Subject: compact six-axis robot arm for our machine builders

We supply automation parts to machine builders, who fit a robot arm into their own cells to load, turn over and unload parts. Their cells are getting narrower, and our present arms no longer fit between the stations. Please design a six-axis arm for bolting to a steel table. We expect to sell 500 a year.

Reach is 1400 mm from the base axis to the wrist centre. Most parts weigh about 3 kg with their gripper; the heaviest load is 12 kg, taken at the flange face. The three large axes must reach 150°/s and the three wrist axes 250°/s. The base must swing ±200° and the wrist must bend ±120°. The tool must return to a point within 0.1 mm. Some users will want to limit the base's swing mechanically.

The arm may weigh 70 kg and be 250 mm wide. Its base has a space of 225 by 450 mm, sockets included and cable plugs not. The front 250 mm, wrist straight, must enter an opening 150 mm square.

The table has four M12 threads on a 160 mm square. Grippers fit M5 threads on a 31.5 mm circle as in ISO 9409-1, but with a 12 mm centring bore and a 5 mm dowel hole. Our controller stands apart; it drives six 200 V servo motors, 2600 W together, and gives 24 V and 5 V for auxiliaries.

Grippers need fifteen signal wires, an eight-wire network line, a six-wire force sensor line and two 6 mm air tubes at the forearm. Nothing may hang outside the arm, and a fitter must be able to change the cables on site without soldering.

The cells are indoors, with dust but no washdown. Grease must not drip on the parts. No axis may sag when the power fails, and a trapped person must be able to be freed.

The designer's answer:

**What 12 kg at full stretch asks of each joint**

I take the load as 120 N at the flange, 80 mm beyond the wrist centre. With the shoulder axis 100 mm ahead of the base axis, two links of 650 mm give the reach: 100 + 650 + 650 = 1400 mm. Without that offset each link would be 50 mm longer.

At the shoulder (J2) the load makes 120 N × 1.38 m = 166 N m. The arm's own weight adds about 143 N m, an estimate to be confirmed by weighing, so J2 holds about 309 N m. At the elbow (J3) the load makes 120 N × 0.73 m = 88 N m, and about 34 N m of arm comes on top: 122 N m. The wrist bend (J5) holds 120 N × 0.08 m = 9.6 N m plus a little weight.

**Keeping the shoulder under 250 mm**

The plain layout puts each motor in line with its reducer. At J2 that fails: the cheek's outer face is 81 mm from the middle and the motor is 130 mm long, so one side reaches 211 mm, and with the bare opposite cheek the shoulder is 292 mm wide. I lay the motor across the shoulder, 142 mm from the axis, and drive by a toothed belt under a side cover. The shoulder is then 226 mm wide and the upper arm 200 mm.

The same idea serves J1. A motor under the base axis would stand in the way of the cables, so it goes into a box behind the column. J3's motor lies under the saddle of the upper arm's fork, J4's in the rear of the elbow.

**Two motors in a slim forearm**

The wrist could be driven by nested shafts from the elbow, but these would fill the forearm where cables and air must pass. Both wrist motors therefore sit in the forearm fork, one behind the other, with belt centres of 145.5 and 186 mm. One belt runs outside each cheek. The left drives J5. The right turns a shaft on the J5 axis, and mitre gears carry its motion into the nose for J6; the controller has to cancel the coupling. The forearm stays 116 mm wide.

**Reducers and motors**

Returning within 0.1 mm calls for gears without backlash. Strain wave units with crossed roller bearings give that at low weight, and the bearing carries the link as well. Torques below allow 70% efficiency.

- J1: 1000 W, 3.18 N m × 180 × 0.7 = 400 N m rated; the reducer allows 802 N m peak. It lifts nothing, so all of this accelerates.
- J2: 750 W, 2.39 × 216 × 0.7 = 361 N m against 309.
- J3: 400 W; the size 25 reducer limits it to 140 N m mean and 204 peak, against 122. Size 20 allows little over 60 and fails. A larger unit would not go into the elbow, whose barrel has only about 3 mm of metal round this one.
- J4: 150 W, 40 N m rated. With the wrist bent square it holds about 10.
- J5: 150 W, 27 N m rated against 10.
- J6: 150 W, 16 N m rated.

All motors run at up to 6000 rpm, which gives 200, 167 and 200°/s at the large axes and 300, 360 and 720°/s at the wrist.

**Links that open for their drives**

Most links are hollow bodies with bearing seats, motor windows and pads. Tube with bolted ends would need a joint at every change of section, and 500 a year is few for die casting tools. I choose sand castings in A356, heat-treated, for eight links and housings. They get 1.2° of draft and 3 mm of stock on machined faces. Bores that must line up across a fork are cut in the finished casting.

The upper arm is separate from its hub. The hub goes between the shoulder's cheeks with its reducer already in place and 3 mm to spare in all; the arm is bolted on afterwards. At J2's peak, 802 N m / 0.116 m = 6.9 kN is shared by two M8 screws. The arm's waist is about 108 by 110 mm with 7 mm walls.

Covers over belts and cables are moulded in ABS. One shape serves both sides of the shoulder, another both sides of the upper arm and a third both sides of the fork. Shafts are turned from C45, flat plates are cut by laser, and the tool flange is stainless steel.

**Stops, brakes and a base that turns past a full circle**

J2 and J3 have steel stops with urethane buffers just beyond their ranges. J1 turns ±240° and J4 ±200°; both exceed one turn in all, so a plain fixed lug cannot limit them. For users who want less swing, the base has two M10 threads for a stop that meets a rib on the turret.

Every motor has a spring-applied brake. J2 holds 2.39 × 216 = 516 N m and J3 1.27 × 180 = 229 N m. Their motor pulleys are keyed, as they carry the arm's weight. A socket on the base lets a release unit open the brakes.

**Cables through four moving joints**

The cables rise through a 35 mm sleeve in J1, cross J2 and J3 through hollow journals of 70 and 50 mm on the side away from the belts, and pass J4 in a 22.5 mm sleeve. Coils and loops take up the turning. They form one unit that ends in plugs, rings and fittings, so a fitter can change it without soldering.

Lip seals and O-rings keep the grease in, and a seal closes the turret's seam. Cooling air for the J1 motor enters through a filter.

**Assembly and service**

The J1 reducer goes under the shoulder, and both are lowered onto the base. Hub, upper arm, elbow and forearm follow. The cables are threaded before the fork goes on, and tied to its bracket while it is held off. The wrist is built on the bench.

Motor plates slide 1.5 mm each way to tension the belts. The driven pulleys of J2, J3, J5 and J6 have no outer flange, so a belt slides off sideways. Notches and gauge pins find the zeros of J1 to J5 again; J6 is set from the flange's dowel hole.

**Check against the brief**

- Volume of 500 a year: the processes suit it; not costed.
- Reach: met, 1400 mm.
- 12 kg: held at full reach, but only with reduced acceleration, and it shortens the J3 reducer's life; how far must be worked out before release. Every 10 mm that the load's centre lies ahead of the flange adds 1.2 N m.
- 3 kg at full pace: to be tested.
- Speeds: met by the ratios, 167°/s and 300°/s at the slowest axes. Lifting 12 kg at full stretch at 150°/s takes 309 N m × 2.6 rad/s / 0.7 = 1.15 kW from J2's 750 W motor and, in the same way, 0.45 kW from J3's 400 W motor, so that is for short moves only and to be tested. The motors' curves at 5400 and 4500 rpm must show how short; if too short, the buyer must be asked for a lower speed with 12 kg.
- Swing and bend: met, ±240° and ±135°.
- Return within 0.1 mm: to be tested. One encoder count is far below it; the flex of castings and gears decides.
- Limiting the base: prepared by the threads and rib. The stop itself is not part of the arm and not drawn yet; it must be worked out with them for a blow at 200°/s, and its strength is to be tested.
- Mass: met by estimate, 17 + 16 + 17 + 4 + 7 + 2 = 63 kg from base to wrist.
- Width: met, 226 mm.
- Base space: met, 200 by 402 mm with sockets.
- Opening: met, 116 by 125 mm over the air fittings; the connector hood lies further back.
- Table and gripper patterns: met, M12 on a 160 mm square, and M5 on 31.5 mm with a 12 mm bore and a 5 mm dowel hole.
- Supply: met, 200 V and 2600 W. Brakes, fan and lamp draw 2.5 A at 24 V, sensors 0.7 A at 5 V; the buyer has yet to confirm these currents.
- User lines inside: met, 15 + 8 + 6 wires and two 6 mm tubes. Cable change without soldering: met, but the fork has to come off for it; a socket's short lead is soldered on the bench and changed together with the socket.
- Dust and grease: to be tested.
- Holding without power: met while the belts are whole. The brakes sit on the motor side, so a broken J2 or J3 belt lets the arm fall, a broken J4 or J5 belt the wrist, and a broken J6 belt lets an off-centre load turn. Belts need regular inspection. Before release, an endurance test with 12 kg sets the interval at which all these belts are replaced, well before the first would break. The manual gives this interval, and keeps people from under the arm unless it is propped.
- Freeing a person: met only with a separate release unit at hand, and the arm must be held up while J2 or J3 is released. The unit comes with every arm; it has its own 24 V battery and, for each axis, a button that closes the brake again when let go. The model and its list of pieces still lack it.

Three more choices of mine stay open. The cables bend to about 22 mm radius at the ends of J4, tighter than usual, so they are a wearing part; a flexing test must set their replacement interval, or show that their coil must be wider. The J2 buffers are meant for an overrun with 12 kg at about half speed; after a harder blow they are changed and the lug inspected. A stop that holds at full speed is missed. That is four times the energy, so at the same force the buffers must give 24 mm instead of 6. Pads merely made 40 mm long instead of 10 won't do: at 13 mm thick, even with both ends held square, they fold sideways after about 3.3 × (13 / 40)² × 40 = 14 mm. Before release, a thicker or guided buffer must be worked out together with its lug, and tested at full speed with 12 kg. At 103 mm from the axis, each 30 mm of added length costs J2 about 17° of its range at each end. The model has none of this yet: it still has the 10 mm buffers and J2's full range. J3's stop is no further: at 200°/s the 12 kg alone bring ½ × 12 × (0.73 × 3.5)² = 39 J, and over its buffer's whole 3 mm wall that means at least 13 kN. A thicker buffer, or a pin and lug for this force, must be worked out.

design.py (build123d, millimetres) builds the pieces and their assembly, and ends with product, the parts list, where each made piece names the folder of its shop programs. Its other words: bodies: what moves as one, the first standing still; joins: how the copies of a body hold; joints: a tree, each at 0 in the pose drawn; couples: gears, screws, belts and cables; order: each copy with the way it comes from, and how far; show: about six seconds of the product at work; stands: false if it is held, hung or bolted down; mounted: what a wall, door or bench holds; part_of: the larger machine; yearly: how many are made in a year; spec: the ratings, loads, sizes and flows of such a product; drives: what moves each axis; tools: tool points with their payload; harnesses: wires and cables with their ends, holds and runs, cut to length; tolerances: datums, sizes and fits that matter, by piece. Part 1 of 6:

FILE: design.py
"""Slim six-axis industrial arm: 1400 mm reach, 12 kg payload, six belt-driven strain wave joints.

Each link is drawn in its own frame at the zero pose: x forward, y to the left, z up.
"""

import math
from contextlib import contextmanager
from functools import cache
from typing import NamedTuple

from build123d import *


# ---------------------------------------------------------------- kinds of feature

class Side(NamedTuple):
    """A side of a piece: its outward normal n, and the directions a and b in which places on it are given."""
    n: tuple
    a: tuple
    b: tuple

    @property
    def hand(self):
        return round(Vector(self.a).cross(Vector(self.b)).dot(Vector(self.n)))

    def point(self, level, at=(0, 0)):
        return Vector(self.n) * level + Vector(self.a) * at[0] + Vector(self.b) * at[1]

    def place(self, level, at=(0, 0), turn=0):
        """Where a round piece stands: z along the normal, x turned from a toward b."""
        return Plane(self.point(level, at), self.point(0, polar(1, turn)), self.n).location

    def lay(self, level, thickness, at=(0, 0), turn=0):
        """Where a plate lies on this side, with its x along a and its y along b."""
        return Plane(self.point(level + thickness * (self.hand < 0), at), self.point(0, polar(1, turn)), Vector(self.n) * self.hand).location

    def tilted(self, angle):
        """This side, turned about y."""
        return Side(*(tuple(Vector(v).rotate(Axis.Y, angle)) for v in self))


class Flat(NamedTuple):
    """A milled face or pocket: all metal inside the outline goes, from the level up to its height."""
    name: str
    side: Side
    level: float
    outline: list
    height: float = 7


class Island(NamedTuple):
    """A milled outline: all metal outside it goes, from the level up to its height."""
    name: str
    side: Side
    level: float
    outline: list
    height: float


class Seat(NamedTuple):
    """A round seat from the level of its mouth down to that of its floor. A fit is bored and has a lead-in."""
    name: str
    side: Side
    mouth: float
    floor: float
    d: float
    fit: bool = False
    at: tuple = (0, 0)


class BackFace(NamedTuple):
    """A round face that looks away from the side, cut through the bore in its middle."""
    name: str
    side: Side
    level: float
    d: float
    bore: float
    at: tuple = (0, 0)
    height: float = 6


class Groove(NamedTuple):
    """A turned groove about z: where it begins, its width and the diameter of its floor."""
    name: str
    start: float
    width: float
    d: float


class Holes(NamedTuple):
    """A pattern of drilled, tapped or reamed holes; sink is a counterbore's diameter and its height above the level."""
    name: str
    side: Side
    level: float
    points: list
    d: float
    depth: float
    kind: str = "drill"
    sink: tuple = ()

    @property
    def drill(self):
        """Diameter and depth of the drill."""
        if self.kind == "tap":
            return round(self.d - PITCH[self.d], 2), self.depth + 2.5 * PITCH[self.d]
        return (round(self.d - (0.2 if self.d < 13 else 0.25), 2), self.depth + 1) if self.kind == "ream" else (self.d, self.depth)


class Reducer(NamedTuple):
    """A hat-type strain wave reducer on a crossed roller bearing; z runs from the hat's back to the circular spline's face."""
    size: int
    outside: float
    ring: float
    length: float
    spline: float
    teeth: float
    hat_circle: float
    hat_screws: int
    spline_circle: float
    spline_screws: int
    screw: int
    hat_oring: tuple
    face_oring: tuple
    grams: int
    dowel: tuple = ()

    @property
    def hat_points(self):
        return ring(self.hat_circle, self.hat_screws, 180 / self.hat_screws)

    @property
    def spline_points(self):
        return ring(self.spline_circle, self.spline_screws, 180 / self.spline_screws)

    @property
    def dowel_points(self):
        """A spline that slides in sideways between two cheeks is centred by a round dowel and a diamond pin."""
        return ring(self.spline_circle, 2, 90)


class Motor(NamedTuple):
    """An AC servo motor; its flange face lies on z = 0 and its sockets look along +x."""
    frame: float
    length: float
    pilot: float
    circle: float
    screw: int
    screws: int
    shaft: float
    reach: float
    grams: int
    key: tuple = ()

    @property
    def points(self):
        return ring(self.circle, self.screws, 135)

    @property
    def key_place(self):
        return self.reach - self.key[1] / 2 - 2


class Hub(NamedTuple):
    """The square hub on which a brake's disc floats. Its corners are turned off, and two of them take set screws; z = 0 is the brake's mounting face."""
    bore: float
    flats: float
    outside: float
    top: float
    screw: int

    @property
    def screw_level(self):
        return self.top - self.screw


class Stage(NamedTuple):
    """A toothed belt from a motor's pulley to a driven one."""
    pitch: int
    width: float
    driver: int
    driven: int
    teeth: int
    form: str = "HTD {}M"

    def radius(self, teeth):
        return teeth * self.pitch / math.tau

    @property
    def centres(self):
        r1, r2, distance = self.radius(self.driver), self.radius(self.driven), self.teeth * self.pitch / 2
        for _ in range(8):
            lean = math.asin((r2 - r1) / distance)
            distance = (self.teeth * self.pitch - math.pi * (r1 + r2) - 2 * lean * (r2 - r1)) / (2 * math.cos(lean))
        return distance


class Input(NamedTuple):
    """A reducer's input shaft: its two bearings, the seats of wave generator and pulley, and the belt's distance from the hat's back."""
    reducer: Reducer
    far: str
    near: str
    seat: float
    collar: float
    stage: Stage
    belt: float
    key: tuple = ()


class Pin(NamedTuple):
    """A locating pin: it is pressed into one piece, and its head stands out into the other."""
    d: int
    length: int
    head: float


class Ring(NamedTuple):
    """A bearing, seal, washer or spacer."""
    bore: float
    outside: float
    width: float


# ---------------------------------------------------------------- patterns and outlines
# An outline is a list of circles (a, b, r), anticlockwise, joined by their tangents; a negative r is a hollow.

def polar(r, angle, at=(0, 0)):
    return at[0] + r * math.cos(math.radians(angle)), at[1] + r * math.sin(math.radians(angle))


def ring(d, count, start=0, at=(0, 0)):
    return [polar(d / 2, start + 360 * k / count, at) for k in range(count)]


def four(a, b, at=(0, 0)):
    return [(at[0] + i * a, at[1] + j * b) for i, j in ((1, 1), (-1, 1), (-1, -1), (1, -1))]


def about(at, angle, items):
    """Points or an outline, turned by the angle and moved to a place."""
    return [(*polar(b, angle + 90, polar(a, angle, at)), *rest) for a, b, *rest in items]


def grown(outline, by):
    return [(a, b, r + by) for a, b, r in outline]


def oblong(a0, a1, b0, b1, r):
    return [(a1 - r, b0 + r, r), (a1 - r, b1 - r, r), (a0 + r, b1 - r, r), (a0 + r, b0 + r, r)]


def gland(side, level, oring, at=(0, 0), spread=2.7):
    """The counterbore of an O-ring (bore, cord), so many cords wider than its bore."""
    return Seat("O-ring", side, level, level - SQUEEZED * oring[1], oring[0] + spread * oring[1], False, at)


def slot(at, travel, width):
    return [(at[0] - travel / 2, at[1], width / 2), (at[0] + travel / 2, at[1], width / 2)]


def zero_mark(side, face, r, turn, at=(0, 0)):
    """One of the two notches across a seam that take a 4 mm key when the joint stands at its zero."""
    return Flat("zero mark", side, face - 5, about(at, turn, slot((r + 5, 0), 6, 4)))


def corners(*points):
    """The outline of an anticlockwise polygon whose corners (a, b, r) are rounded."""
    outline = []
    for before, (a, b, r), after in zip(points[-1:] + points[:-1], points, points[1:] + points[:1]):
        u, v = Vector(before[0] - a, before[1] - b).normalized(), Vector(after[0] - a, after[1] - b).normalized()
        centre = Vector(a, b) + (u + v) * (r / abs(u.cross(v).Z) if r else 0)
        outline.append((centre.X, centre.Y, math.copysign(r, v.cross(u).Z)))
    return outline


def arcs(outline):
    """Each circle's share of an outline: its start, middle and end, and its radius."""
    def normal(p, q):
        return math.degrees(math.atan2(q[1] - p[1], q[0] - p[0]) - math.acos((p[2] - q[2]) / math.dist(p[:2], q[:2])))

    if len(outline) == 1:
        *at, r = outline[0]
        return [(*(polar(r, start + step, at) for step in (0, 90, 180)), r) for start in (0, 180)]
    shares = []
    for before, circle, after in zip(outline[-1:] + outline[:-1], outline, outline[1:] + outline[:1]):
        start, end, r = normal(before, circle), normal(circle, after), circle[2]
        sweep = (end - start) % 360 if r > 0 else -((start - end) % 360)
        shares.append((*(polar(r, start + sweep * k / 2, circle) for k in range(3)), r))
    return shares


# ---------------------------------------------------------------- axes

J2_OFFSET, J2_HEIGHT = 100, 472
UPPER_ARM = 650
J4_OFFSET = 30
FOREARM = 650
WRIST = 80
J2_AT, J3_AT, J4_AT, J5_AT = (J2_OFFSET, J2_HEIGHT), (0, UPPER_ARM), (0, J4_OFFSET), (FOREARM, 0)
POSE = {"J1": -58, "J2": 29.7, "J3": -24, "J4": 0, "J5": -30, "J6": 0}
RANGE = {"J1": (-240, 240), "J2": (-135, 55), "J3": (-61, 202), "J4": (-200, 200), "J5": (-135, 135), "J6": (-360, 360)}
PAYLOAD = 12
SPEED = {"J1": 200, "J2": 167, "J3": 200, "J4": 300, "J5": 360, "J6": 720}
RATIO = {"J1": 120, "J2": 120, "J3": 100, "J4": 80, "J5": 100, "J6": 50}  # of the reducers alone
REDUCER_TORQUE = {"J1": (586, 802), "J2": (586, 802), "J3": (140, 204), "J4": (61, 96), "J5": (27, 37), "J6": (18, 23)}  # limits of mean and of repeated peak
TORQUE = {"J1": (400, 802), "J2": (361, 802), "J3": (140, 204), "J4": (40, 96), "J5": (27, 37), "J6": (16, 23)}  # the lesser of these and of the motor through gearing of 70%

TOP, BOTTOM = (Side((0, 0, way), (1, 0, 0), (0, 1, 0)) for way in (1, -1))
LEFT, RIGHT = (Side((0, way, 0), (1, 0, 0), (0, 0, 1)) for way in (1, -1))
FRONT, REAR = (Side((way, 0, 0), (0, 1, 0), (0, 0, 1)) for way in (1, -1))

# ---------------------------------------------------------------- shop sizes

DRAFT = 1.2
LEAN = math.tan(math.radians(DRAFT))
SHUT_OFF = math.tan(math.radians(3))  # the lean of a window's edge, where the halves of a mould shut on each other
STOCK = 3  # left on cast faces that are machined
PRINT = 22  # a core runs this far into the mould
LEAD = 0.5  # lead-in chamfer
EDGE_BREAK = 0.3  # the programs break the rims of machined faces; on large castings the bolt seats and jig-drilled holes are deburred by hand
PLAY = 0.04  # a pilot is this much under its bore
GRIP = 0.07  # a pressed sleeve is this much over its bore
TIGHT, SNUG = 0.01, 0.004  # and a shaft over the bore of its bearing, or of a miniature bearing
SLIDE = 0.01  # a journal on which a ring must slide is this much under its bore
FLOAT = 0.5  # and the ring has this much room along it
SQUEEZED = 0.8  # an O-ring's groove is this share of its cord deep
GREASE_PLUG = 5  # a set screw with thread sealant
DRILL_POINT = 140
PITCH = {2.5: 0.45, 3: 0.5, 4: 0.7, 5: 0.8, 6: 1, 8: 1.25, 10: 1.5, 12: 1.75}
CLEAR = {2.5: 2.9, 3: 3.4, 4: 4.5, 5: 5.5, 6: 6.6, 8: 9, 10: 11, 12: 14}
HEAD = {2.5: 4.5, 3: 5.5, 4: 7, 5: 8.5, 6: 10, 8: 13, 10: 16, 12: 18}  # ISO 4762
HEX_KEY = {2.5: 2, 3: 2.5, 4: 3, 5: 4, 6: 5, 8: 6, 10: 8, 12: 10}
COVER_WALL, SCALLOP_PLAY = 2.5, 1
SHOULDER_COVER_SEAT, ARM_COVER_SEAT, FORK_COVER_SEAT, LOW_SEAT = 23.5, 18.5, 2.5, 3.5  # from a cover's rim up to its screws' heads
BELT_TRAVEL = 3  # of a motor plate in its slots

# ---------------------------------------------------------------- bought drive parts

REDUCER_40 = Reducer(40, 170, 31, 51, 135, 102, 158, 12, 122, 16, 6, (140, 2), (106, 1.5), 5100, (6, 24))
REDUCER_25 = Reducer(25, 110, 22, 34, 86, 64, 102, 12, 77, 16, 4, (88, 1.5), (67, 1.5), 1310, (4, 16))
REDUCER_20 = Reducer(20, 90, 18, 29, 70, 51, 84, 12, 62, 16, 3, (72, 1.5), (54, 1), 810)
REDUCER_17 = Reducer(17, 80, 12, 19, 61, 43, 74, 8, 54, 12, 3, (64, 1), (46, 1), 420, (4, 12))
REDUCERS = {"J1": REDUCER_40, "J2": REDUCER_40, "J3": REDUCER_25, "J4": REDUCER_20, "J5": REDUCER_17}
J1_MOTOR = Motor(80, 116, 70, 90, 6, 4, 16, 48, 2900)  # all motors have shafts and tapped flanges to the robot maker's drawing
J2_MOTOR = Motor(80, 130, 70, 90, 6, 4, 16, 27, 3000, (5, 14))
J3_MOTOR = Motor(60, 108, 50, 70, 5, 4, 14, 23, 1600, (5, 10))
J4_MOTOR = Motor(40, 68, 22, 46, 3, 2, 8, 31, 520)
WRIST_MOTOR = Motor(40, 82, 22, 46, 3, 4, 6, 10, 700)
MOTOR_CAP, MOTOR_PILOT = 20, 2  # length of the encoder's cap, height of the pilot
MOTOR_SOCKETS = 6.5  # the two sockets stand this far from the cap's middle
SHAFT_FLAT = 0.5
DOWEL_DEPTH = 1.25  # a dowel goes so many diameters into a circular spline
DIAMOND_LAND, DIAMOND_WAIST = 0.2, 0.7  # the head of a diamond pin, in diameters: each of its two lands, and its width toward the round pin
DOWEL_POSITION, STOP_DOWEL_POSITION = 0.05, 0.02  # tolerances of the reamed holes; the J3 stop has two round dowels, which share its blow
PULL_THREAD = {4: (3, 5), 6: (4, 6)}  # DIN 7979 D: the thread by which such a dowel is drawn out, and its depth
J1_BELT, J2_BELT, J3_BELT = Stage(5, 15, 30, 45, 105), Stage(5, 15, 20, 36, 85), Stage(5, 9, 20, 36, 94)
J4_BELT, J5_BELT, J6_BELT = Stage(3, 9, 27, 40, 69), Stage(3, 6, 20, 20, 117, "{}GT"), Stage(3, 6, 20, 20, 144, "{}GT")  # a wrist belt bears 0.7 N m at 6000 rpm
BELT_FORM = {5: (0.57, 1.17, 1.9, 1.45, 0.8), 3: (0.38, 0.85, 1.1, 0.85, 0.5)}  # land and back from the pitch line; tooth depth, half root, half tip
GROOVE = {5: (2.2, 1.6), 3: (1.3, 1)}  # a pulley groove's depth and radius
PULLEY_PLAY, PULLEY_RIM = 0.2, 0.6  # beside the belt, and thickness of a flange
J1_BRAKE, J1_BRAKE_SCREWS = Ring(30, 71, 19), ring(65, 3, 60)
J4_BRAKE, J4_BRAKE_SCREWS = Ring(16, 39, 14), ring(33, 3, 60)
BRAKE_HUBS = {"J1": Hub(J1_MOTOR.shaft, 22, 29, 17, 5), "J4": Hub(J4_MOTOR.shaft, 12, 15, 12, 3)}
BEARINGS = {"684": Ring(4, 9, 4), "686": Ring(6, 13, 5), "6800": Ring(10, 19, 5), "6002": Ring(15, 32, 9), "6902": Ring(15, 28, 7), "6904": Ring(20, 37, 9),
            "6806": Ring(30, 42, 7), "6708": Ring(40, 50, 6), "6810": Ring(50, 65, 7), "6812": Ring(60, 78, 10), "6816": Ring(80, 100, 10)}
SEALS = {"J1": Ring(50, 62, 7), "J2": Ring(20, 30, 5), "J3": Ring(15, 24, 5), "J4": Ring(30, 37, 4), "J5": Ring(8, 14, 4), "J6": Ring(6, 10, 2)}
BEARING_FLANGES = {"6708": Ring(50, 54, 1.5)}
# A wave generator's thrust reverses when its joint brakes: 400 N at J1 and J2, 160 at J3, 100 at J4, 45 at J5. Each is shut in between two opposed
# bearings, whose outer rings lie against solid shoulders; a shim is picked to leave the end play: on the shafts of J2 and J3, elsewhere behind an outer ring.
SHIMS, END_PLAY = {"J1": Ring(58, 64.8, 0.5), "J2": Ring(19.1, 26, 0.5), "J3": Ring(14.1, 20, 0.5), "J4": Ring(37, 41.8, 0.5), "J5": Ring(10, 12.8, 0.3)}, 0.05
DUST_SEAL, J2_OUTPUT_SEAL = Ring(170, 179, 8), Ring(135, 172, 10)
WASHERS = {3: Ring(3.2, 9, 1), 4: Ring(4.3, 9, 0.8), 5: Ring(5.3, 10, 1), 6: Ring(6.4, 11, 1.6), 12: Ring(13, 22, 2.5)}
SPRING_WASHER, EARTH_WASHER = Ring(12.2, 19, 2.5), Ring(4.3, 8, 0.5)
MITRE_MODULE, MITRE_TEETH, MITRE_FACE, MITRE_HUB, MITRE_BACK, MITRE_PIN_AT = 1, 20, 4, 16, 19, 15  # back and cross pin: from the cone's apex
MITRE_PIN = Ring(1.2, 2, 14)  # shears at 8 N m; the gears carry 0.7

# ---------------------------------------------------------------- cable brackets and boards

SHEET = 2
BRACKET_SCREWS = [(0, -7), (0, 7)]
BRACKET_FOOT, BRACKET_BAR = 26, 12  # widths
CABLE_BRACKET, FOREARM_BRACKET = (18, 52), (25, 46)  # from the screws to the upright's inner face, and its height
CABLE_BRACKET_LEAN = 15  # in the elbow the upright leans back, and leads the harness from the top of the J3 loop down into the J4 sleeve
BASE_BRACKET, HUB_BRACKET = (22, 22, 32), (11, 26, 32)  # with the reach of a crossbar along which the harness lies
BUSH_SOCKET, BUSH_LIP, BUSH_WALL = 5, 3, 1.5  # of the bell mouths on the cable sleeves
BUSH_BEAD, BUSH_CATCH, BUSH_GROOVE = 0.4, 2.5, 2  # their bead snaps into a groove: its depth, its distance from the sleeve's end, and its width
SLEEVE_RELIEF, SLEEVE_STUB, SLEEVE_COLLAR = 0.3, 6, 1.5  # a sleeve is this much thinner than its seat, and stands this far out of it
TIE_MOUNT, TIE_MOUNT_FOOT, TIE_MOUNT_HEIGHT, TIE_MOUNT_AT = 20, 1.5, 5, (-85, 46)  # in the base
TIE_BAR, TIE_TONGUE = 47, 17  # from its middle to each screw, and to the end of each tongue
TIE_ASIDE, TIE_SIDE_TONGUE = 20, 24  # place and end of the side tongue, from which the J3 loop starts
BOARD, BOARD_SPACER = 1.6, Ring(3.2, 6, 4)
GYRO_BOARD, GYRO_SCREWS = (50, 24), [(-21, 0), (21, 0)]
BATTERY_BOARD, BATTERY_SCREWS = (84, 32), [(-38, 8), (38, 8)]
BATTERY_PEGS = [(-22.75, 11.5), (23.7, -0.5)]  # of the cell's holder

# ---------------------------------------------------------------- base

FOOT, FOOT_HEIGHT, FOOT_CORNER = 100, 20, 12  # half width
FOOT_BOLTS, FOOT_SEAT = four(80, 80), 16
DATUM = 49  # half width of the reference face
COLUMN = [(89, 0), (92, 150), (92, 252)]  # radius, height
TURRET_R, BASE_TOP = COLUMN[-1]
COLUMN_ROOM, COLUMN_BLEND = 82, 8
LUG_Z, LUG_R, LUG_SPAN, LUG_FACE = 156, 14, 29, 95  # bosses for the transport brackets
LABEL_PAD = oblong(-26, 26, 174, 210, 4)
BOX_REAR, BOX_HALF, BOX_TOP, BOX_WALL = 270, 71, 196, 9
J1_LEDGE, J1_LEDGE_THICK, J1_BORE = 206, 16, 80
J1_FACE = J1_LEDGE + REDUCER_40.length
DECK, DECK_THICK = 133, 11  # carries the motor
J1_MOTOR_TURN = -4  # the motor stands to the left of the harness
J1_MOTOR_AT = polar(-J1_BELT.centres, J1_MOTOR_TURN)
J1_PLATE = corners((-57, -22, 4), (-43, -40, 4), (59, -40, 8), (59, 40, 8), (-43, 40, 4), (-57, 22, 4))  # its rear is cut back, to slide clear of the battery board
J1_PLATE_THICK, J1_PLATE_SLOTS = 8, four(50, 16)
J1_BELT_Z = 172
J1_SHAFT_BORE, J1_SHAFT_END, J1_PULLEY_SCREWS = 40, J1_BELT_Z + 6, ring(45, 6)
J1_SLEEVE, J1_SLEEVE_SEAT, J1_PULLEY_HUB = Ring(35, 38, 131), 7.5, Ring(39, 56, 4.5)
J1_COLLAR, J1_FLANGE_DEPTH = Ring(J1_BORE, 112, 3), 18  # of the sealing flange
BATTERY_AT = (-245, 8)
BASE_BOSS, BASE_BOSS_TURN = (73, 30), -90  # above the cable bracket's screws: radius and height
VENT_AT, VENT, FILTER, FILTER_THICK = (-168, 70), oblong(-26, 26, -26, 26, 5), oblong(-31, 31, -31, 31, 5), 4  # the cooling air enters beside the motor
VENT_PLATE, VENT_SCREWS = oblong(-45, 45, -38, 38, 5), four(39, 31)
BOTTOM_COVER = corners((-264, -64, 6), (-66, -64, 10), (-38, -93, 20), (38, -93, 20), (93, -38, 20), (93, 38, 20), (38, 93, 20), (-38, 93, 20), (-66, 64, 10), (-264, 64, 6))
BOTTOM_RECESS = 6
SERVICE_COVER = oblong(-268, -96, -70, 70, 6)
CONNECTOR_PLATE, PANEL_THICK = oblong(-70, 70, 3, 195, 6), 3
CONNECTOR_SEAT_END = [(-BOX_REAR, BOX_HALF - LEAD, 0), (14 - BOX_REAR, BOX_HALF - LEAD + 14, 9.5), (-BOX_REAR, BOX_HALF + 28, 9.5), (-BOX_REAR - 20, BOX_HALF + 28, 9.5)]  # chamfers the box's upright edge
CONNECTOR_SEAT = corners(*CONNECTOR_SEAT_END, *[(a, -b, r) for a, b, r in CONNECTOR_SEAT_END[::-1]])
BASE_BOTTOM_HOLES = Holes("bottom cover", BOTTOM, -BOTTOM_RECESS, [*four(72, 57, (-180, 0)), (38, 83), (38, -83)], 3, 8, "tap")
BASE_TOP_HOLES = Holes("service cover", TOP, BOX_TOP, four(70, 64, (-182, 0)), 4, 8, "tap")
BASE_REAR_HOLES = Holes("connector plate", REAR, BOX_REAR, [*four(64, 76, (0, 100)), (64, 100), (-64, 100)], 4, 8, "tap")
J1_PLATE_HOLES = Holes("motor plate", TOP, DECK, about(J1_MOTOR_AT, J1_MOTOR_TURN, J1_PLATE_SLOTS), 6, 15, "tap")
BATTERY_HOLES = Holes("battery board", TOP, DECK, about(BATTERY_AT, -90, BATTERY_SCREWS), 3, 8, "tap")
BASE_BRACKET_HOLES = Holes("cable bracket", BOTTOM, -BASE_BOSS[1], about(polar(BASE_BOSS[0], BASE_BOSS_TURN), BASE_BOSS_TURN, BRACKET_SCREWS), 4, 8, "tap")
BASE_EARTH_HOLES = Holes("earth", TOP, DECK, [(-182 + 22 * k, -47) for k in range(3)], 4, 12.5, "tap")  # for the incoming earth, the plate and motors, and the links
VENT_HOLES = Holes("vent plate", LEFT, BOX_HALF, about(VENT_AT, 0, VENT_SCREWS), 4, BOX_WALL + 1.5, "tap")
J1_STOP_HOLES = Holes("J1 stop", TOP, BOX_TOP, [(-86, -56), (-86, 56)], 10, 18, "tap")  # for the user's optional stop
J1_SPLINE_HOLES = Holes("circular spline", TOP, J1_LEDGE, about((0, 0), J1_MOTOR_TURN, REDUCER_40.spline_points), CLEAR[6], J1_LEDGE_THICK + 1)
LUG_HOLES = [Holes("transport bracket", side, LUG_FACE, [(-LUG_SPAN, LUG_Z), (LUG_SPAN, LUG_Z)], 6, 9, "tap") for side in (LEFT, RIGHT)]
BASE_CUTS = [
    Flat("mounting face", BOTTOM, 0, oblong(-BOX_REAR - 20, FOOT + 20, -FOOT - 15, FOOT + 15, 10)),
    Flat("recess of the bottom cover", BOTTOM, -BOTTOM_RECESS, grown(BOTTOM_COVER, 0.5)),
    Flat("pad of the cable bracket", BOTTOM, -BASE_BOSS[1], about((0, 0), BASE_BOSS_TURN, oblong(55, 79.5, -20, 20, 9))),
    BASE_BOTTOM_HOLES, BASE_BRACKET_HOLES,
    Flat("top of the column", TOP, BASE_TOP, [(0, 0, TURRET_R + 6)]),
    Seat("room of the reducer", TOP, BASE_TOP, J1_LEDGE + 4, REDUCER_40.outside + 3),
    Seat("dust seal", TOP, BASE_TOP, BASE_TOP - 5.5, DUST_SEAL.outside, True),
    Seat("circular spline", TOP, J1_LEDGE + 4, J1_LEDGE, REDUCER_40.spline, True),
    Seat("collar of the sealing flange", TOP, J1_LEDGE, J1_LEDGE - J1_COLLAR.width, J1_COLLAR.outside + 1),
    Seat("sealing flange", TOP, J1_LEDGE - J1_COLLAR.width, J1_LEDGE - J1_LEDGE_THICK - 5, J1_BORE, True),
    BackFace("screw seats", TOP, J1_LEDGE - J1_LEDGE_THICK, 136, J1_BORE),
    Flat("seat of the service cover", TOP, BOX_TOP, oblong(-BOX_REAR - 12, -94, -BOX_HALF - 12, BOX_HALF + 12, 10)),
    Flat("deck", TOP, DECK, oblong(-262, -104, -57, 57, 10), STOCK + 1),
    *[Seat("seat of the J1 stop", TOP, BOX_TOP + 6, BOX_TOP, 19, False, at) for at in J1_STOP_HOLES.points],
    zero_mark(TOP, BASE_TOP, TURRET_R - 1, 180),
    *[BackFace("bolt seat", BOTTOM, -FOOT_SEAT, 22.6, CLEAR[12], at) for at in FOOT_BOLTS],
    Holes("foot bolts", BOTTOM, 0, FOOT_BOLTS, CLEAR[12], FOOT_HEIGHT + 2),
    J1_SPLINE_HOLES, BASE_TOP_HOLES, J1_STOP_HOLES, J1_PLATE_HOLES, BATTERY_HOLES, BASE_EARTH_HOLES,
    *[Flat("seat of the connector plate", side, level, CONNECTOR_SEAT, 107) for side, level in ((BOTTOM, -99), (TOP, 97))],
    BASE_REAR_HOLES,
    Flat("reference face", BOTTOM, -FOOT_HEIGHT - 2, oblong(FOOT + 2, FOOT + 22, -DATUM - 12, DATUM + 12, 9.5), FOOT_HEIGHT + 3),
    *LUG_HOLES, VENT_HOLES,
]

# ---------------------------------------------------------------- shoulder

HUB_HALF = 65
CHEEK_IN, CHEEK_OUT, SHOULDER_HALF = HUB_HALF + 2, 81, 113
SHOULDER_TURN = 54  # of the line from the motor to J2
J2_MOTOR_AT = polar(-J2_BELT.centres, SHOULDER_TURN, J2_AT)
LOBE_R, LOBES, WAIST_HALF, WAIST_R = 78, 139, 63, 76
LOBE_AT = polar(-LOBES, SHOULDER_TURN, J2_AT)
SHOULDER_COVER = [(0, 0, LOBE_R), (LOBES / 2, -WAIST_HALF - WAIST_R, -WAIST_R), (LOBES, 0, LOBE_R), (LOBES / 2, WAIST_HALF + WAIST_R, -WAIST_R)]
SHOULDER_COVER_SCREWS, SHOULDER_COVER_SCALLOPS = four(LOBES / 2 + 5, 71, (LOBES / 2, 0)), (86, 94, -94, -86)  # a screw's well is open to the edge at this angle
SHOULDER_COVER_EDGE = 13
CHEEK = about(LOBE_AT, SHOULDER_TURN, SHOULDER_COVER)
TURRET_BOTTOM, TURRET_TOP, TURRET_ROOM, TURRET_FLOOR = BASE_TOP + 3, 336, 84, 274
DRUM_R, DRUM_GAP = 89, 5
SHOULDER_BODY_HALF = 73
SHOULDER_BODY = [(-69, 288, 3), (45, 288, 3), (94, 336, 2), (94, 342, 2), (72.5, 373, 3), (*J2_AT, -DRUM_R - DRUM_GAP), (0, 433.5, 3), (-66, 363.5, 6)]
SHOULDER_ROOM = [(-59, 298, 5), (40, 298, 5), (77, 335, 5), (58.5, 365, 12.6), (-1, 418, 5), (-59, 360, 5)]
TURRET_RIB, RIB_BLEND = corners((78, 258, 4.5), (108, 258, 4.5), (108, 283, 8), (96, 305, 8), (78, 305, 4.5)), 4  # meets the optional J1 stop on the base
STOP_RADII, J2_STOP_ENDS, J2_STOP_THICK, OVERRUN = (91, 115), (54, 139), 15, 1  # a buffer meets its lug so many degrees past the range
J2_BUFFER_LENGTH, J2_BUFFER_THICK, J2_STOP_CHAMFER = 10, HUB_HALF + J2_STOP_THICK - CHEEK_IN, 5  # it can give 6 before metal meets; the inner corners are cut to clear the cheek's waist
DOVETAIL = (106, 3, 5, 3)  # keys a buffer to the stop: its radius about J2, half its neck and root, and its depth
STOP_LUGS = [about(J2_AT, J2_STOP_ENDS[0] + RANGE["J2"][0] - OVERRUN, oblong(82, STOP_RADII[1] + 2, -24, 0, 2)),
             about(J2_AT, J2_STOP_ENDS[1] + RANGE["J2"][1] + OVERRUN, oblong(82, STOP_RADII[1] + 2, 0, 24, 2))]
SLOPE = TOP.tilted(-45)  # the back of the shoulder
SLOPE_LEVEL, SLOPE_AT = 311, (261, 0)
CENTRE_COVER, CENTRE_COVER_HEIGHT, CENTRE_COVER_EDGE, CENTRE_COVER_SCREWS = oblong(-44, 44, -54, 54, 12), 10, 5, four(29, 47)
CHEEK_BORE = 82
J2_PLATE, J2_PLATE_THICK, J2_PLATE_SLOTS = corners((-53, -24, 10), (-36, -57, 10), (50, -57, 22), (50, 57, 22), (-36, 57, 10), (-53, 24, 10)), 3, four(22, 50)
J2_PLATE_EYE, J3_PLATE_EYE, EYE = (-47, 0), (-35, 0), 4  # the spring balance that tensions a belt hooks in here
J2_BELT_Y = 99
J2_FLANGE, J2_FLANGE_CIRCLE, FLANGE_THICK, J2_FLANGE_ORING = 104, 94, 4, (CHEEK_BORE, 1.5)
J2_GREASE_HOLE = Holes("grease plug", TOP, FLANGE_THICK, [polar(36, -30)], GREASE_PLUG, 19, "tap")  # in the bearing flange
J1_GREASE_HOLE = Holes("grease plug", BOTTOM, -J1_FACE, [(-36, -22)], GREASE_PLUG, TURRET_FLOOR - J1_FACE + 2, "tap")
SHOULDER_GYRO_AT, SHOULDER_GYRO_TURN = about(LOBE_AT, SHOULDER_TURN, [(52, -42)])[0], SHOULDER_TURN
SHOULDER_TIE_AT = polar(18, SHOULDER_TURN, LOBE_AT)
SHOULDER_COVER_HOLES = [Holes("side cover", side, CHEEK_OUT, about(LOBE_AT, SHOULDER_TURN, SHOULDER_COVER_SCREWS), 4, 8, "tap") for side in (LEFT, RIGHT)]
J2_FLANGE_HOLES = [Holes("flange", side, CHEEK_OUT, ring(J2_FLANGE_CIRCLE, 6, 0, J2_AT), 4, 8, "tap") for side in (LEFT, RIGHT)]
J2_SPLINE_HOLES = Holes("circular spline", LEFT, CHEEK_OUT, about(J2_AT, SHOULDER_TURN, REDUCER_40.spline_points), CLEAR[6], CHEEK_OUT - CHEEK_IN + 1)
J2_DOWELS = Holes("spline's dowels", LEFT, CHEEK_OUT, about(J2_AT, SHOULDER_TURN, REDUCER_40.dowel_points), REDUCER_40.dowel[0], CHEEK_OUT - CHEEK_IN + 1, "ream")
J2_ZERO, J2_ZERO_PIN = (0, 58), 6  # at zero a gauge pin goes through the right cheek into the hub
SHOULDER_EARTH_HOLE = Holes("earth", RIGHT, CHEEK_OUT, about(LOBE_AT, SHOULDER_TURN, [(72, 44)]), 4, 9, "tap")
J2_PLATE_HOLES = Holes("motor plate", LEFT, CHEEK_OUT, about(J2_MOTOR_AT, SHOULDER_TURN, J2_PLATE_SLOTS), 5, 15, "tap")
J1_HAT_HOLES = Holes("flexspline", BOTTOM, -J1_FACE, REDUCER_40.hat_points, 6, 11, "tap")
CENTRE_COVER_HOLES = Holes("centre cover", SLOPE, SLOPE_LEVEL, about(SLOPE_AT, 0, CENTRE_COVER_SCREWS), 4, 13, "tap")
SHOULDER_TIE_HOLES = Holes("tie bar", RIGHT, CHEEK_OUT, ring(2 * TIE_BAR, 2, SHOULDER_TURN + 90, SHOULDER_TIE_AT), 4, 8, "tap")
SHOULDER_GYRO_HOLES = Holes("gyro board", RIGHT, CHEEK_OUT, about(SHOULDER_GYRO_AT, SHOULDER_GYRO_TURN, GYRO_SCREWS), 3, 8, "tap")
SHOULDER_CUTS = [
    Flat("underside", BOTTOM, -TURRET_BOTTOM, [(0, 0, TURRET_R + 6)]),
    Seat("flexspline", BOTTOM, -TURRET_BOTTOM, -J1_FACE, REDUCER_40.outside, True),
    Seat("input bearing", BOTTOM, -J1_FACE, -J1_FACE - BEARINGS["6810"].width, BEARINGS["6810"].outside, True),
    Seat("relief", BOTTOM, -J1_FACE, J1_SLEEVE_SEAT - TURRET_FLOOR, 61),
    Seat("cable sleeve", BOTTOM, J1_SLEEVE_SEAT - TURRET_FLOOR, -TURRET_FLOOR - 2, J1_SLEEVE.outside, True),
    zero_mark(BOTTOM, -TURRET_BOTTOM, TURRET_R - 1, 180),
    J1_HAT_HOLES, J1_GREASE_HOLE,
    *[Flat("cover seat", side, CHEEK_OUT, grown(CHEEK, 1.5), 13) for side in (LEFT, RIGHT)],
    *[Seat("flange", side, CHEEK_OUT, CHEEK_IN - 4, CHEEK_BORE, True, J2_AT) for side in (LEFT, RIGHT)],
    gland(LEFT, CHEEK_OUT, J2_FLANGE_ORING, J2_AT),
    BackFace("seat of the circular spline", LEFT, CHEEK_IN, 139, CHEEK_BORE, J2_AT),
    *SHOULDER_COVER_HOLES, *J2_FLANGE_HOLES, J2_SPLINE_HOLES, J2_DOWELS, J2_PLATE_HOLES, SHOULDER_TIE_HOLES, SHOULDER_GYRO_HOLES, SHOULDER_EARTH_HOLE,
    Holes("zero pin", RIGHT, CHEEK_OUT, about(J2_AT, 0, [J2_ZERO]), J2_ZERO_PIN, CHEEK_OUT - CHEEK_IN, "ream"),
    *[Holes("user's bracket", side, SHOULDER_BODY_HALF, [(-63, 297)], 5, 7, "tap") for side in (LEFT, RIGHT)],
    Flat("seat of the centre cover", SLOPE, SLOPE_LEVEL, about(SLOPE_AT, 0, grown(CENTRE_COVER, 7))),
    CENTRE_COVER_HOLES,
]

# ---------------------------------------------------------------- upper arm and its hub

HUB_TOP, HUB_NECK, HUB_EDGE = 110, (-2, 150, 61.5), 8  # the seam, the circle toward which the flanks run, and the radius of the right edge as cast
HUB_BAND, HUB_EAR, HUB_EAR_HOLE = 96, 77, (-71, 104)  # a band runs under the seam from this height, and ends at the rear in an ear for the user's bracket
J2_HAT = CHEEK_IN - REDUCER_40.length
ARM_BOLTS, ARM_DOWELS, ARM_FLANGE = four(58, 53), [(-65, 0), (59, 0)], 122
ARM_PIN = Pin(6, 16, 7)
ARM_SCOOP, ARM_SCOOP_R, ARM_EDGE = (43, 45), 12, 3.5  # the inner corner of the scoops for these bolts and its radius; radius of the fork's long edges
ARM_ROWS = [(HUB_TOP - 6, 64.5, -73, 70, 4), (147, 61, -71, 60, 17), (189, 57, -68, 48, 33), (231, 54, -68, 42, 46), (274, 54, -70, 40, 50),
            (316, 58, -71, 41, 47), (358, 64, -75, 46, 34), (400, 68, -80, 47, 18), (443, 70, -79, 45, 4)]  # z, half width, rear, front, corner radius
ARM_ROOM = [(HUB_TOP - 9, 53, -53, 50, 38), (145, 52, -58, 50, 42), (189, 50, -60, 41, 42), (231, 47, -61, 35, 41), (274, 47, -63, 33, 43),
            (316, 51, -64, 34, 41), (362, 58, -68, 39, 27), (408, 61, -73, 40, 12)]
ARM_IN, ARM_OUT, ARM_HALF = 56, 72, 100  # the cheeks' inner and outer faces, and the covers' tops
ARM_TURN, ARM_LOBE_R, ARM_LOBES = 82.5, 61, 151
J3_MOTOR_AT = polar(-J3_BELT.centres, ARM_TURN, J3_AT)
ARM_LOBE_AT = polar(-ARM_LOBES, ARM_TURN, J3_AT)
ARM_COVER, ARM_COVER_SCREWS, ARM_COVER_EDGE = [(0, 0, ARM_LOBE_R), (ARM_LOBES, 0, ARM_LOBE_R)], four(72, 54, (82, 0)), 7
ARM_COVER_SCALLOPS = (90, 90, -90, -90)
SADDLE_R, SADDLE_FILLET = 46, 18
ROLL_R, ROLL_STEPS, ROLL_OVERRUN = 65.5, ((74, -9), (83, 0), (114, 0), (135, -9)), 4  # the cheeks are hollowed where the forearm's corners roll at the ends of J3
ARM_BORE, J3_TRUNNION_BORE = 52, 62
J3_FACE, J3_CHANNEL = 64, 92  # the reducer's seat lies in a channel of the left cheek, by which it slides in
J3_PLATE, J3_PLATE_THICK, J3_PLATE_SLOTS = corners((-40, -10, 10), (-22, -45, 12), (46, -45, 6), (46, 45, 6), (-22, 45, 12), (-40, 10, 10)), 3, four(21, 38.5, (15, 0))
J3_BELT_Y = 88
J3_FLANGE, J3_FLANGE_CIRCLE, J3_TRUNNION, J3_TRUNNION_CIRCLE = 68, 61, 80, 71
J3_FLANGE_THICK, J3_FLANGE_ORING = 6, (ARM_BORE, 1.5)
ARM_TIE_AT = polar(36, ARM_TURN, J3_MOTOR_AT)
ARM_GYRO_AT = about(J3_MOTOR_AT, ARM_TURN, [(88, 42)])[0]
STOP_SPACER = Ring(10.5, 16, 4)
J3_PIN_AT, J3_PIN, J3_PIN_FLANGE, J3_PIN_SCREWS = polar(69.5, -94, J3_AT), (14, 22), 34, ring(24, 2)
J3_BUFFER = Ring(J3_PIN[0], 20, 7.5)
J3_ZERO, J3_ZERO_PIN = (35, J4_OFFSET), 5  # at zero a gauge pin goes through the right cheek into the elbow; a key reaches the J4 pulley's set screws the same way
J2_HAT_HOLES = Holes("flexspline", LEFT, J2_HAT, REDUCER_40.hat_points, 6, 11, "tap")
J2_STOP_HOLES = Holes("stop", LEFT, HUB_HALF, [polar(102, 66), polar(102, 127)], 10, 19, "tap")
HUB_BOLT_HOLES = Holes("upper arm", TOP, HUB_TOP, ARM_BOLTS, 8, 15, "tap")
HUB_PAD = (21, 0)  # of the cable bracket, which stands in view through the trunnion
HUB_BRACKET_HOLES = Holes("cable bracket", RIGHT, 0, about(HUB_PAD, 0, BRACKET_SCREWS), 4, 8, "tap")
HUB_CUTS = [
    Flat("left face", LEFT, HUB_HALF, oblong(-100, 100, -100, 125, 10)),
    Seat("output seal", LEFT, HUB_HALF, HUB_HALF - J2_OUTPUT_SEAL.width, J2_OUTPUT_SEAL.outside, True),
    Seat("flexspline", LEFT, HUB_HALF - J2_OUTPUT_SEAL.width, J2_HAT, REDUCER_40.outside, True),
    Seat("input bearing", LEFT, J2_HAT, J2_HAT - BEARINGS["6002"].width, BEARINGS["6002"].outside, True),
    Seat("relief", LEFT, J2_HAT, J2_HAT - BEARINGS["6002"].width - 1, 27),
    J2_HAT_HOLES, J2_STOP_HOLES,
    Flat("right face", RIGHT, HUB_HALF, oblong(-100, 100, -100, 125, 10)),
    Flat("band", RIGHT, HUB_HALF - 0.8, oblong(-100, 100, HUB_BAND, 125, 10)),
    *[Holes("user's bracket", side, HUB_HALF, [HUB_EAR_HOLE], 5, 8, "tap") for side in (LEFT, RIGHT)],
    Seat("support bearing", RIGHT, HUB_HALF, HUB_HALF - BEARINGS["6816"].width, BEARINGS["6816"].outside, True),
    Flat("pad of the cable bracket", RIGHT, 0, about(HUB_PAD, 0, oblong(-15, 15, -20, 20, 9.5))),
    HUB_BRACKET_HOLES, Holes("zero pin", RIGHT, HUB_HALF, [J2_ZERO], J2_ZERO_PIN, 7, "ream"),
    Flat("seat of the upper arm", TOP, HUB_TOP, oblong(-85, 85, -80, 80, 10)),
    HUB_BOLT_HOLES, Holes("dowels", TOP, HUB_TOP, ARM_DOWELS, 6, 9, "ream"),
]
ARM_COVER_HOLES = [Holes("side cover", side, ARM_OUT, about(ARM_LOBE_AT, ARM_TURN, ARM_COVER_SCREWS), 4, 8, "tap") for side in (LEFT, RIGHT)]
J3_SPLINE_HOLES = Holes("circular spline", LEFT, ARM_OUT, about(J3_AT, ARM_TURN, REDUCER_25.spline_points), CLEAR[4], ARM_OUT - J3_FACE + 1)
J3_DOWELS = Holes("spline's dowels", LEFT, ARM_OUT, about(J3_AT, ARM_TURN, REDUCER_25.dowel_points), REDUCER_25.dowel[0], ARM_OUT - J3_FACE + 1, "ream")
ARM_EARTH_HOLE = Holes("earth", RIGHT, ARM_OUT, about(J3_MOTOR_AT, ARM_TURN, [(95, 12)]), 4, 9, "tap")
J3_FLANGE_HOLES = Holes("bearing flange", LEFT, ARM_OUT, ring(J3_FLANGE_CIRCLE, 4, 0, J3_AT), 3, 4.8, "tap")
J3_TRUNNION_HOLES = Holes("trunnion", RIGHT, ARM_OUT, ring(J3_TRUNNION_CIRCLE, 6, 0, J3_AT), 4, 8, "tap")
J3_PLATE_HOLES = Holes("motor plate", LEFT, ARM_OUT, about(J3_MOTOR_AT, ARM_TURN, J3_PLATE_SLOTS), 4, 8.5, "tap")
J3_PIN_HOLE = Holes("stop pin", LEFT, ARM_OUT, [J3_PIN_AT], J3_PIN[0], ARM_OUT - ARM_IN + 1, "ream")
J3_PIN_SCREW_HOLES = Holes("stop pin's flange", LEFT, ARM_OUT, about(J3_PIN_AT, ARM_TURN + 90, J3_PIN_SCREWS), 4, 8, "tap")

ARM_TIE_HOLES = Holes("tie bar", RIGHT, ARM_OUT, ring(2 * TIE_BAR, 2, ARM_TURN + 90, ARM_TIE_AT), 4, 8, "tap")
ARM_GYRO_HOLES = Holes("gyro board", RIGHT, ARM_OUT, about(ARM_GYRO_AT, ARM_TURN, GYRO_SCREWS), 3, 8, "tap")
ARM_CUTS = [
    Flat("foot", BOTTOM, -HUB_TOP, oblong(-85, 85, -80, 80, 10)),
    Holes("bolts", BOTTOM, -HUB_TOP, ARM_BOLTS, CLEAR[8], ARM_FLANGE - HUB_TOP + 4), Holes("dowels", BOTTOM, -HUB_TOP, ARM_DOWELS, 6, 8, "ream"),
    *[Flat("cover seat", side, ARM_OUT, about(ARM_LOBE_AT, ARM_TURN, grown(ARM_COVER, 6))) for side in (LEFT, RIGHT)],
    *[Flat("bolt seat", side, 45.5, oblong(x - 17, x + 17, ARM_FLANGE, ARM_FLANGE + 12, 3.2), 21) for side in (LEFT, RIGHT) for x in (-65, 65)],
    Seat("bearing flange", LEFT, ARM_OUT, J3_FACE - 4, ARM_BORE, True, J3_AT),
    gland(LEFT, ARM_OUT, J3_FLANGE_ORING, J3_AT),
    BackFace("seat of the circular spline", LEFT, J3_FACE, J3_CHANNEL - 2, ARM_BORE, J3_AT),
    Seat("trunnion", RIGHT, ARM_OUT, ARM_IN, J3_TRUNNION_BORE, True, J3_AT),
    *ARM_COVER_HOLES, J3_SPLINE_HOLES, J3_DOWELS, J3_FLANGE_HOLES, J3_TRUNNION_HOLES, J3_PLATE_HOLES, J3_PIN_HOLE, J3_PIN_SCREW_HOLES, ARM_TIE_HOLES, ARM_GYRO_HOLES, ARM_EARTH_HOLE,
    Holes("zero pin", RIGHT, ARM_OUT, about(J3_AT, 0, [J3_ZERO]), J3_ZERO_PIN, ARM_OUT - ARM_IN, "ream"),
]

# ---------------------------------------------------------------- elbow

BARREL_R, BARREL_HALF = 58, 55
ELBOW_HALF, ELBOW_TOP, ELBOW_BOTTOM, ELBOW_FRONT, ELBOW_REAR, ELBOW_SWEEP = 49, 85, -54, 84, 45, 100
ELBOW_ROWS = [(-ELBOW_REAR - 5, ELBOW_HALF, ELBOW_BOTTOM, ELBOW_TOP, 10, (10, 20)), (10, ELBOW_HALF, ELBOW_BOTTOM, ELBOW_TOP, 10, (10, 20)),
              (48, ELBOW_HALF, -25, ELBOW_TOP, 10, (14, 20)), (72, ELBOW_HALF, -25, ELBOW_TOP, 10, (18, 20)),
              (80, 55, -25, ELBOW_TOP, 14, (22, 22)), (ELBOW_FRONT + 5, 55, -25, ELBOW_TOP, 14, (22, 22))]  # x, half width, bottom, top, radius, chamfers
ELBOW_WALL = 5
ELBOW_COVER_EDGE = 6
J3_HAT = J3_FACE - REDUCER_25.length
J3_WALL = 22  # inner face of the wall behind the J3 reducer
J4_HAT, J4_WALL = 66, 52
J4_FACE = J4_HAT + REDUCER_20.length
J4_ZERO = 54  # radius of the zero marks
J4_PAD, J4_PLATE_THICK, J4_BELT_X = 5, 4, 27
J4_MOTOR_AT = (0, J4_OFFSET - J4_BELT.centres)
J4_PLATE = corners((-20, -20, 3), (37, -20, 3), (37, -8, 3), (21, -8, 2), (21, 20, 3), (4.5, 20, 2), (4.5, 34, 3), (-9.5, 34, 3), (-9.5, 20, 2), (-20, 20, 3))
J4_PLATE_SLOTS = [(29, -14), (-2.5, 27)]
J4_SHAFT_BORE, J4_SHAFT_ENDS, J4_SLEEVE, J4_SLEEVE_SEAT = 26, (24, 108), Ring(22.5, 25, 107), 5.5
J3_STOP_RADII, J3_STOP_ENDS, J3_STOP_THICK = (60, 74), (-23, 54), 6
LAMP_AT, LAMP_THREAD, LAMP_SHANK, LAMP_D, LAMP_HEIGHT = (-16, -18), 10, 11, 16, 11
ELBOW_LID, ELBOW_LID_AT, ELBOW_LID_SCREWS = oblong(-17, 17, -16, 16, 4), (-14, 10), four(12, 11)
ELBOW_COVER_SCREWS, ELBOW_NOTCH = [(36.5, 56), (-36.5, 56), (-27, -41.5), (27, -41.5)], 35  # the barrel stands through the cover's rim to this height
ELBOW_BOSS_ASIDE = (0, 0, -1, 1)  # the lower bosses stand this far outside their screws, clear of the J4 motor
J3_HAT_HOLES = Holes("flexspline", LEFT, J3_HAT, REDUCER_25.hat_points, 4, 10, "tap")
J3_GREASE_HOLE = Holes("grease plug", LEFT, J3_HAT, [(-16, 14)], GREASE_PLUG, J3_HAT - J3_WALL + 2, "tap")
J4_GREASE_HOLE = Holes("grease plug", FRONT, J4_HAT - 1.5, [polar(28.5, 140, J4_AT)], GREASE_PLUG, J4_HAT - J4_WALL + 0.5, "tap")
J4_HAT_HOLES = Holes("flexspline", FRONT, J4_HAT, about(J4_AT, 0, REDUCER_20.hat_points), 3, 8, "tap")
J4_PLATE_HOLES = Holes("motor plate", REAR, -J4_PAD, about(J4_MOTOR_AT, 90, J4_PLATE_SLOTS), 4, 13, "tap")
ELBOW_COVER_HOLES = Holes("cover", REAR, ELBOW_REAR, ELBOW_COVER_SCREWS, 4, 8, "tap")
ELBOW_LID_HOLES = Holes("lid", TOP, ELBOW_TOP + 1, about(ELBOW_LID_AT, 0, ELBOW_LID_SCREWS), 3, 8, "tap")
J3_STOP_HOLES = Holes("stop", LEFT, ELBOW_HALF, [polar(sum(J3_STOP_RADII) / 2, turn) for turn in (48, -15)], 4, 7.5, "tap")
J3_STOP_DOWELS = Holes("stop's dowels", LEFT, ELBOW_HALF, [polar(sum(J3_STOP_RADII) / 2, turn) for turn in (26, 0)], 6, 10, "ream")  # they take the blow
ELBOW_BRACKET_HOLES = Holes("cable bracket", REAR, -J4_PAD, about((0, 68), 90, BRACKET_SCREWS), 4, 12, "tap")
ELBOW_EARTH_HOLE = Holes("earth", REAR, -J4_PAD, [(-20, 65)], 4, 12, "tap")
J4_SEAL_SEAT = J4_HAT - BEARINGS["6806"].width - FLOAT - SEALS["J4"].width
ELBOW_CUTS = [
    *[Flat("barrel's face", side, BARREL_HALF, [(0, 0, BARREL_R + 3)]) for side in (LEFT, RIGHT)],
    Seat("J3 flexspline", LEFT, BARREL_HALF, J3_HAT, REDUCER_25.outside, True),
    Seat("input bearing", LEFT, J3_HAT, J3_HAT - BEARINGS["6800"].width, BEARINGS["6800"].outside, True),
    Seat("relief", LEFT, J3_HAT, J3_HAT - BEARINGS["6800"].width - 0.5, 16),
    Flat("seat of the stop", LEFT, ELBOW_HALF, oblong(64, J3_STOP_RADII[1] + 0.5, -22, 24, 3.2)),
    J3_HAT_HOLES, J3_GREASE_HOLE, J3_STOP_HOLES, J3_STOP_DOWELS,
    Seat("support bearing", RIGHT, BARREL_HALF, BARREL_HALF - BEARINGS["6812"].width, BEARINGS["6812"].outside, True),
    Holes("zero pin", RIGHT, BARREL_HALF, [J3_ZERO], J3_ZERO_PIN, 14.5, "ream"),
    Flat("front face", FRONT, ELBOW_FRONT, oblong(-65, 65, -35, 95, 10)),
    zero_mark(FRONT, ELBOW_FRONT, J4_ZERO, 90, J4_AT),
    Seat("J4 flexspline", FRONT, ELBOW_FRONT, J4_HAT, REDUCER_20.outside, True, J4_AT),
    Seat("input bearing", FRONT, J4_HAT, J4_HAT - BEARINGS["6806"].width, BEARINGS["6806"].outside, True, J4_AT),
    Seat("shaft seal", FRONT, J4_HAT - BEARINGS["6806"].width, J4_SEAL_SEAT, SEALS["J4"].outside, True, J4_AT),
    Seat("input shaft", FRONT, J4_SEAL_SEAT, J4_WALL - 1, SEALS["J4"].outside - 3, False, J4_AT),
    Seat("grease way", FRONT, J4_HAT, J4_GREASE_HOLE.level, 11, False, J4_GREASE_HOLE.points[0]),
    J4_HAT_HOLES, J4_GREASE_HOLE,
    *[Flat("cover seat", REAR, ELBOW_REAR, oblong(-70, 70, low, high, 10)) for low, high in ((-66, -ELBOW_NOTCH), (ELBOW_NOTCH, 97))],
    *[Flat("pad", REAR, -J4_PAD, oblong(*edges, 6.2)) for edges in ((-41, -12, -35.3, -10), (-2, 21.5, -8, 19), (-28, 21.5, 48, 74.5))],
    ELBOW_COVER_HOLES, J4_PLATE_HOLES, ELBOW_BRACKET_HOLES, ELBOW_EARTH_HOLE,
    Flat("pad of lid and lamp", TOP, ELBOW_TOP + 1, oblong(-45, 20, -40, 40, 10)),
    Seat("service window", TOP, ELBOW_TOP + 1, ELBOW_TOP - 8, 20, False, ELBOW_LID_AT),
    ELBOW_LID_HOLES, Holes("lamp", TOP, ELBOW_TOP + 1, [LAMP_AT], LAMP_THREAD, LAMP_SHANK + 3.5, "tap"),
]

# ---------------------------------------------------------------- forearm

J4_FLANGE_BACK, EXTENSION_BACK, EXTENSION_FLANGE, FORK_BACK, FORK_FLANGE = ELBOW_FRONT + 2, 101, 108, 430, 438
J4_SPIGOT, J4_SPIGOT_END = 74, 116
J4_BOLTS, FORK_BOLTS = four(39, 39), four(44, 40)
FOREARM_ROWS = [(EXTENSION_BACK - 5, 55, -55, 55, 14, (22, 22)), (138, 54, -54, 54, 18, (23, 23)), (180, 52, -52, 52, 24, (24, 24)),
                (222, 49.5, -49.5, 49.5, 30, (25, 25)), (264, 47, -47, 47, 36, (25, 25)), (306, 45, -45, 45, 39, (25, 25)),
                (348, 45, -46, 45, 39, (25, 25)), (391, 51, -51, 50, 30, (24, 24)), (FORK_BACK + 5, 58.5, -56.5, 56.5, 8, (18, 18))]  # as ELBOW_ROWS
FOREARM_ROOM = [(EXTENSION_FLANGE + 6, 48, -46, 48, 8, (39, 39)), (222, 44, -41, 44, 10, (31, 31)), (306, 39, -39, 39, 28, (23, 23)),
                (350, 39, -39, 39, 28, (23, 23)), (FORK_BACK + 9, 47, -49, 49, 20, (24, 24))]
SCOOP, SCOOP_R, SCOOP_END = 31, 8, 300  # the four long scoops for the bolts
FOREARM_PADS = [(180, 200, 17), (378, 392, 7)]  # on top, for the user's bracket: from, to, half width
BELLY = BOTTOM.tilted(-2.5)
BELLY_LEVEL, BELLY_AT = 60, (178, 0)
FOREARM_LID, FOREARM_LID_THICK, FOREARM_LID_SCREWS = oblong(-62, 62, -24, 24, 5), 4, four(55, 18)
FOREARM_WINDOW = oblong(-48, 48, -15, 15, 6)
FORK_DOWELS, FORK_PIN = [(-52, 0), (52, 0)], Pin(4, 10, 4)
FOREARM_LID_HOLES = Holes("lid", BELLY, BELLY_LEVEL, about(BELLY_AT, 0, FOREARM_LID_SCREWS), 3, 7, "tap")
FORK_BOLT_HOLES = Holes("fork", FRONT, FORK_BACK, FORK_BOLTS, 5, 9.5, "tap")
EXTENSION_CUTS = [
    Flat("rear face", REAR, -EXTENSION_BACK, oblong(-65, 65, -65, 65, 10)),
    Seat("spigot of the J4 flange", REAR, -EXTENSION_BACK, -EXTENSION_FLANGE - 8, J4_SPIGOT, True),
    Holes("bolts", REAR, -EXTENSION_BACK, J4_BOLTS, CLEAR[6], EXTENSION_FLANGE - EXTENSION_BACK + 4),
    *[Flat("bolt seat", side, SCOOP + 2, oblong(EXTENSION_FLANGE, EXTENSION_FLANGE + 12, z - 16, z + 16, 3.2), 24) for side in (LEFT, RIGHT) for z in (-46.5, 46.5)],
    Flat("front face", FRONT, FORK_BACK, oblong(-68, 68, -65, 65, 10)),
    FORK_BOLT_HOLES, Holes("dowels", FRONT, FORK_BACK, FORK_DOWELS, 4, 6, "ream"),
    Flat("lid seat", BELLY, BELLY_LEVEL, about(BELLY_AT, 0, grown(FOREARM_LID, 6))),
    Flat("window", BELLY, BELLY_LEVEL - 18, about(BELLY_AT, 0, FOREARM_WINDOW), 18),
    FOREARM_LID_HOLES,
    Holes("user's bracket", TOP, 54, [(190, -10), (190, 10)], 4, 11, "tap"),
]

TINE_IN, TINE_OUT, TINE_R, THROAT = 32.5, 38, 46, 566
TINE_HUB_R, TINE_RELIEF_Y, TINE_RELIEF_BLEND = 44, 35, 2  # round its hub, each tine is relieved inside as far as the wrist's nose swings
TINE_RELIEF_HALF = [(705, 51, 4), *about(J5_AT, RANGE["J5"][1], [(84, 11, 4), (47, 11, 4)])]
TINE_RELIEF = [*TINE_RELIEF_HALF, (*J5_AT, -TINE_HUB_R), *[(x, -z, r) for x, z, r in TINE_RELIEF_HALF[::-1]]]
FORK_TOP, FORK_ROOF = 56, 47
FORK_PROFILE = [(FORK_BACK + 2, 52.5, 2), (FORK_BACK + 2, -52.5, 2), (515, -14.5, 40), (568, -87.5, -40), (*J5_AT, TINE_R), (568, 87.5, -40), (515, 14.5, 40)]
FORK_ROOM, FORK_ROOM_HALF = corners((441, -FORK_ROOF, 5), (522, -FORK_ROOF, 5), (558, -38, 5), (558, 38, 5), (522, FORK_ROOF, 5), (441, FORK_ROOF, 5)), 31.5
J5_MOTOR_TURN, J6_MOTOR_TURN = 9, -3.7  # of the lines from the motors to J5
J5_MOTOR_AT, J6_MOTOR_AT = polar(-J5_BELT.centres, J5_MOTOR_TURN, J5_AT), polar(-J6_BELT.centres, J6_MOTOR_TURN, J5_AT)
FORK_WINDOW = corners((442, -44, 4), (528.5, -44, 4), (528.5, -1, 4), (486.5, -1, 3), (486.5, 34, 4), (442, 34, 4))
J5_PLATE, J5_PLATE_SLOTS = corners((-20, -20, 3), (36, -20, 3), (36, -9, 3), (20, 18, 3), (18, 32, 3), (-20, 32, 3)), [(-11, 27), (11, 27), (29, -14.5)]
J6_PLATE, J6_PLATE_SLOTS = corners((-20, -20, 3), (21, -20, 3), (36, 12, 3), (36, 32, 3), (-20, 32, 3)), [(-11, 27), (11, 27), (29, 19)]
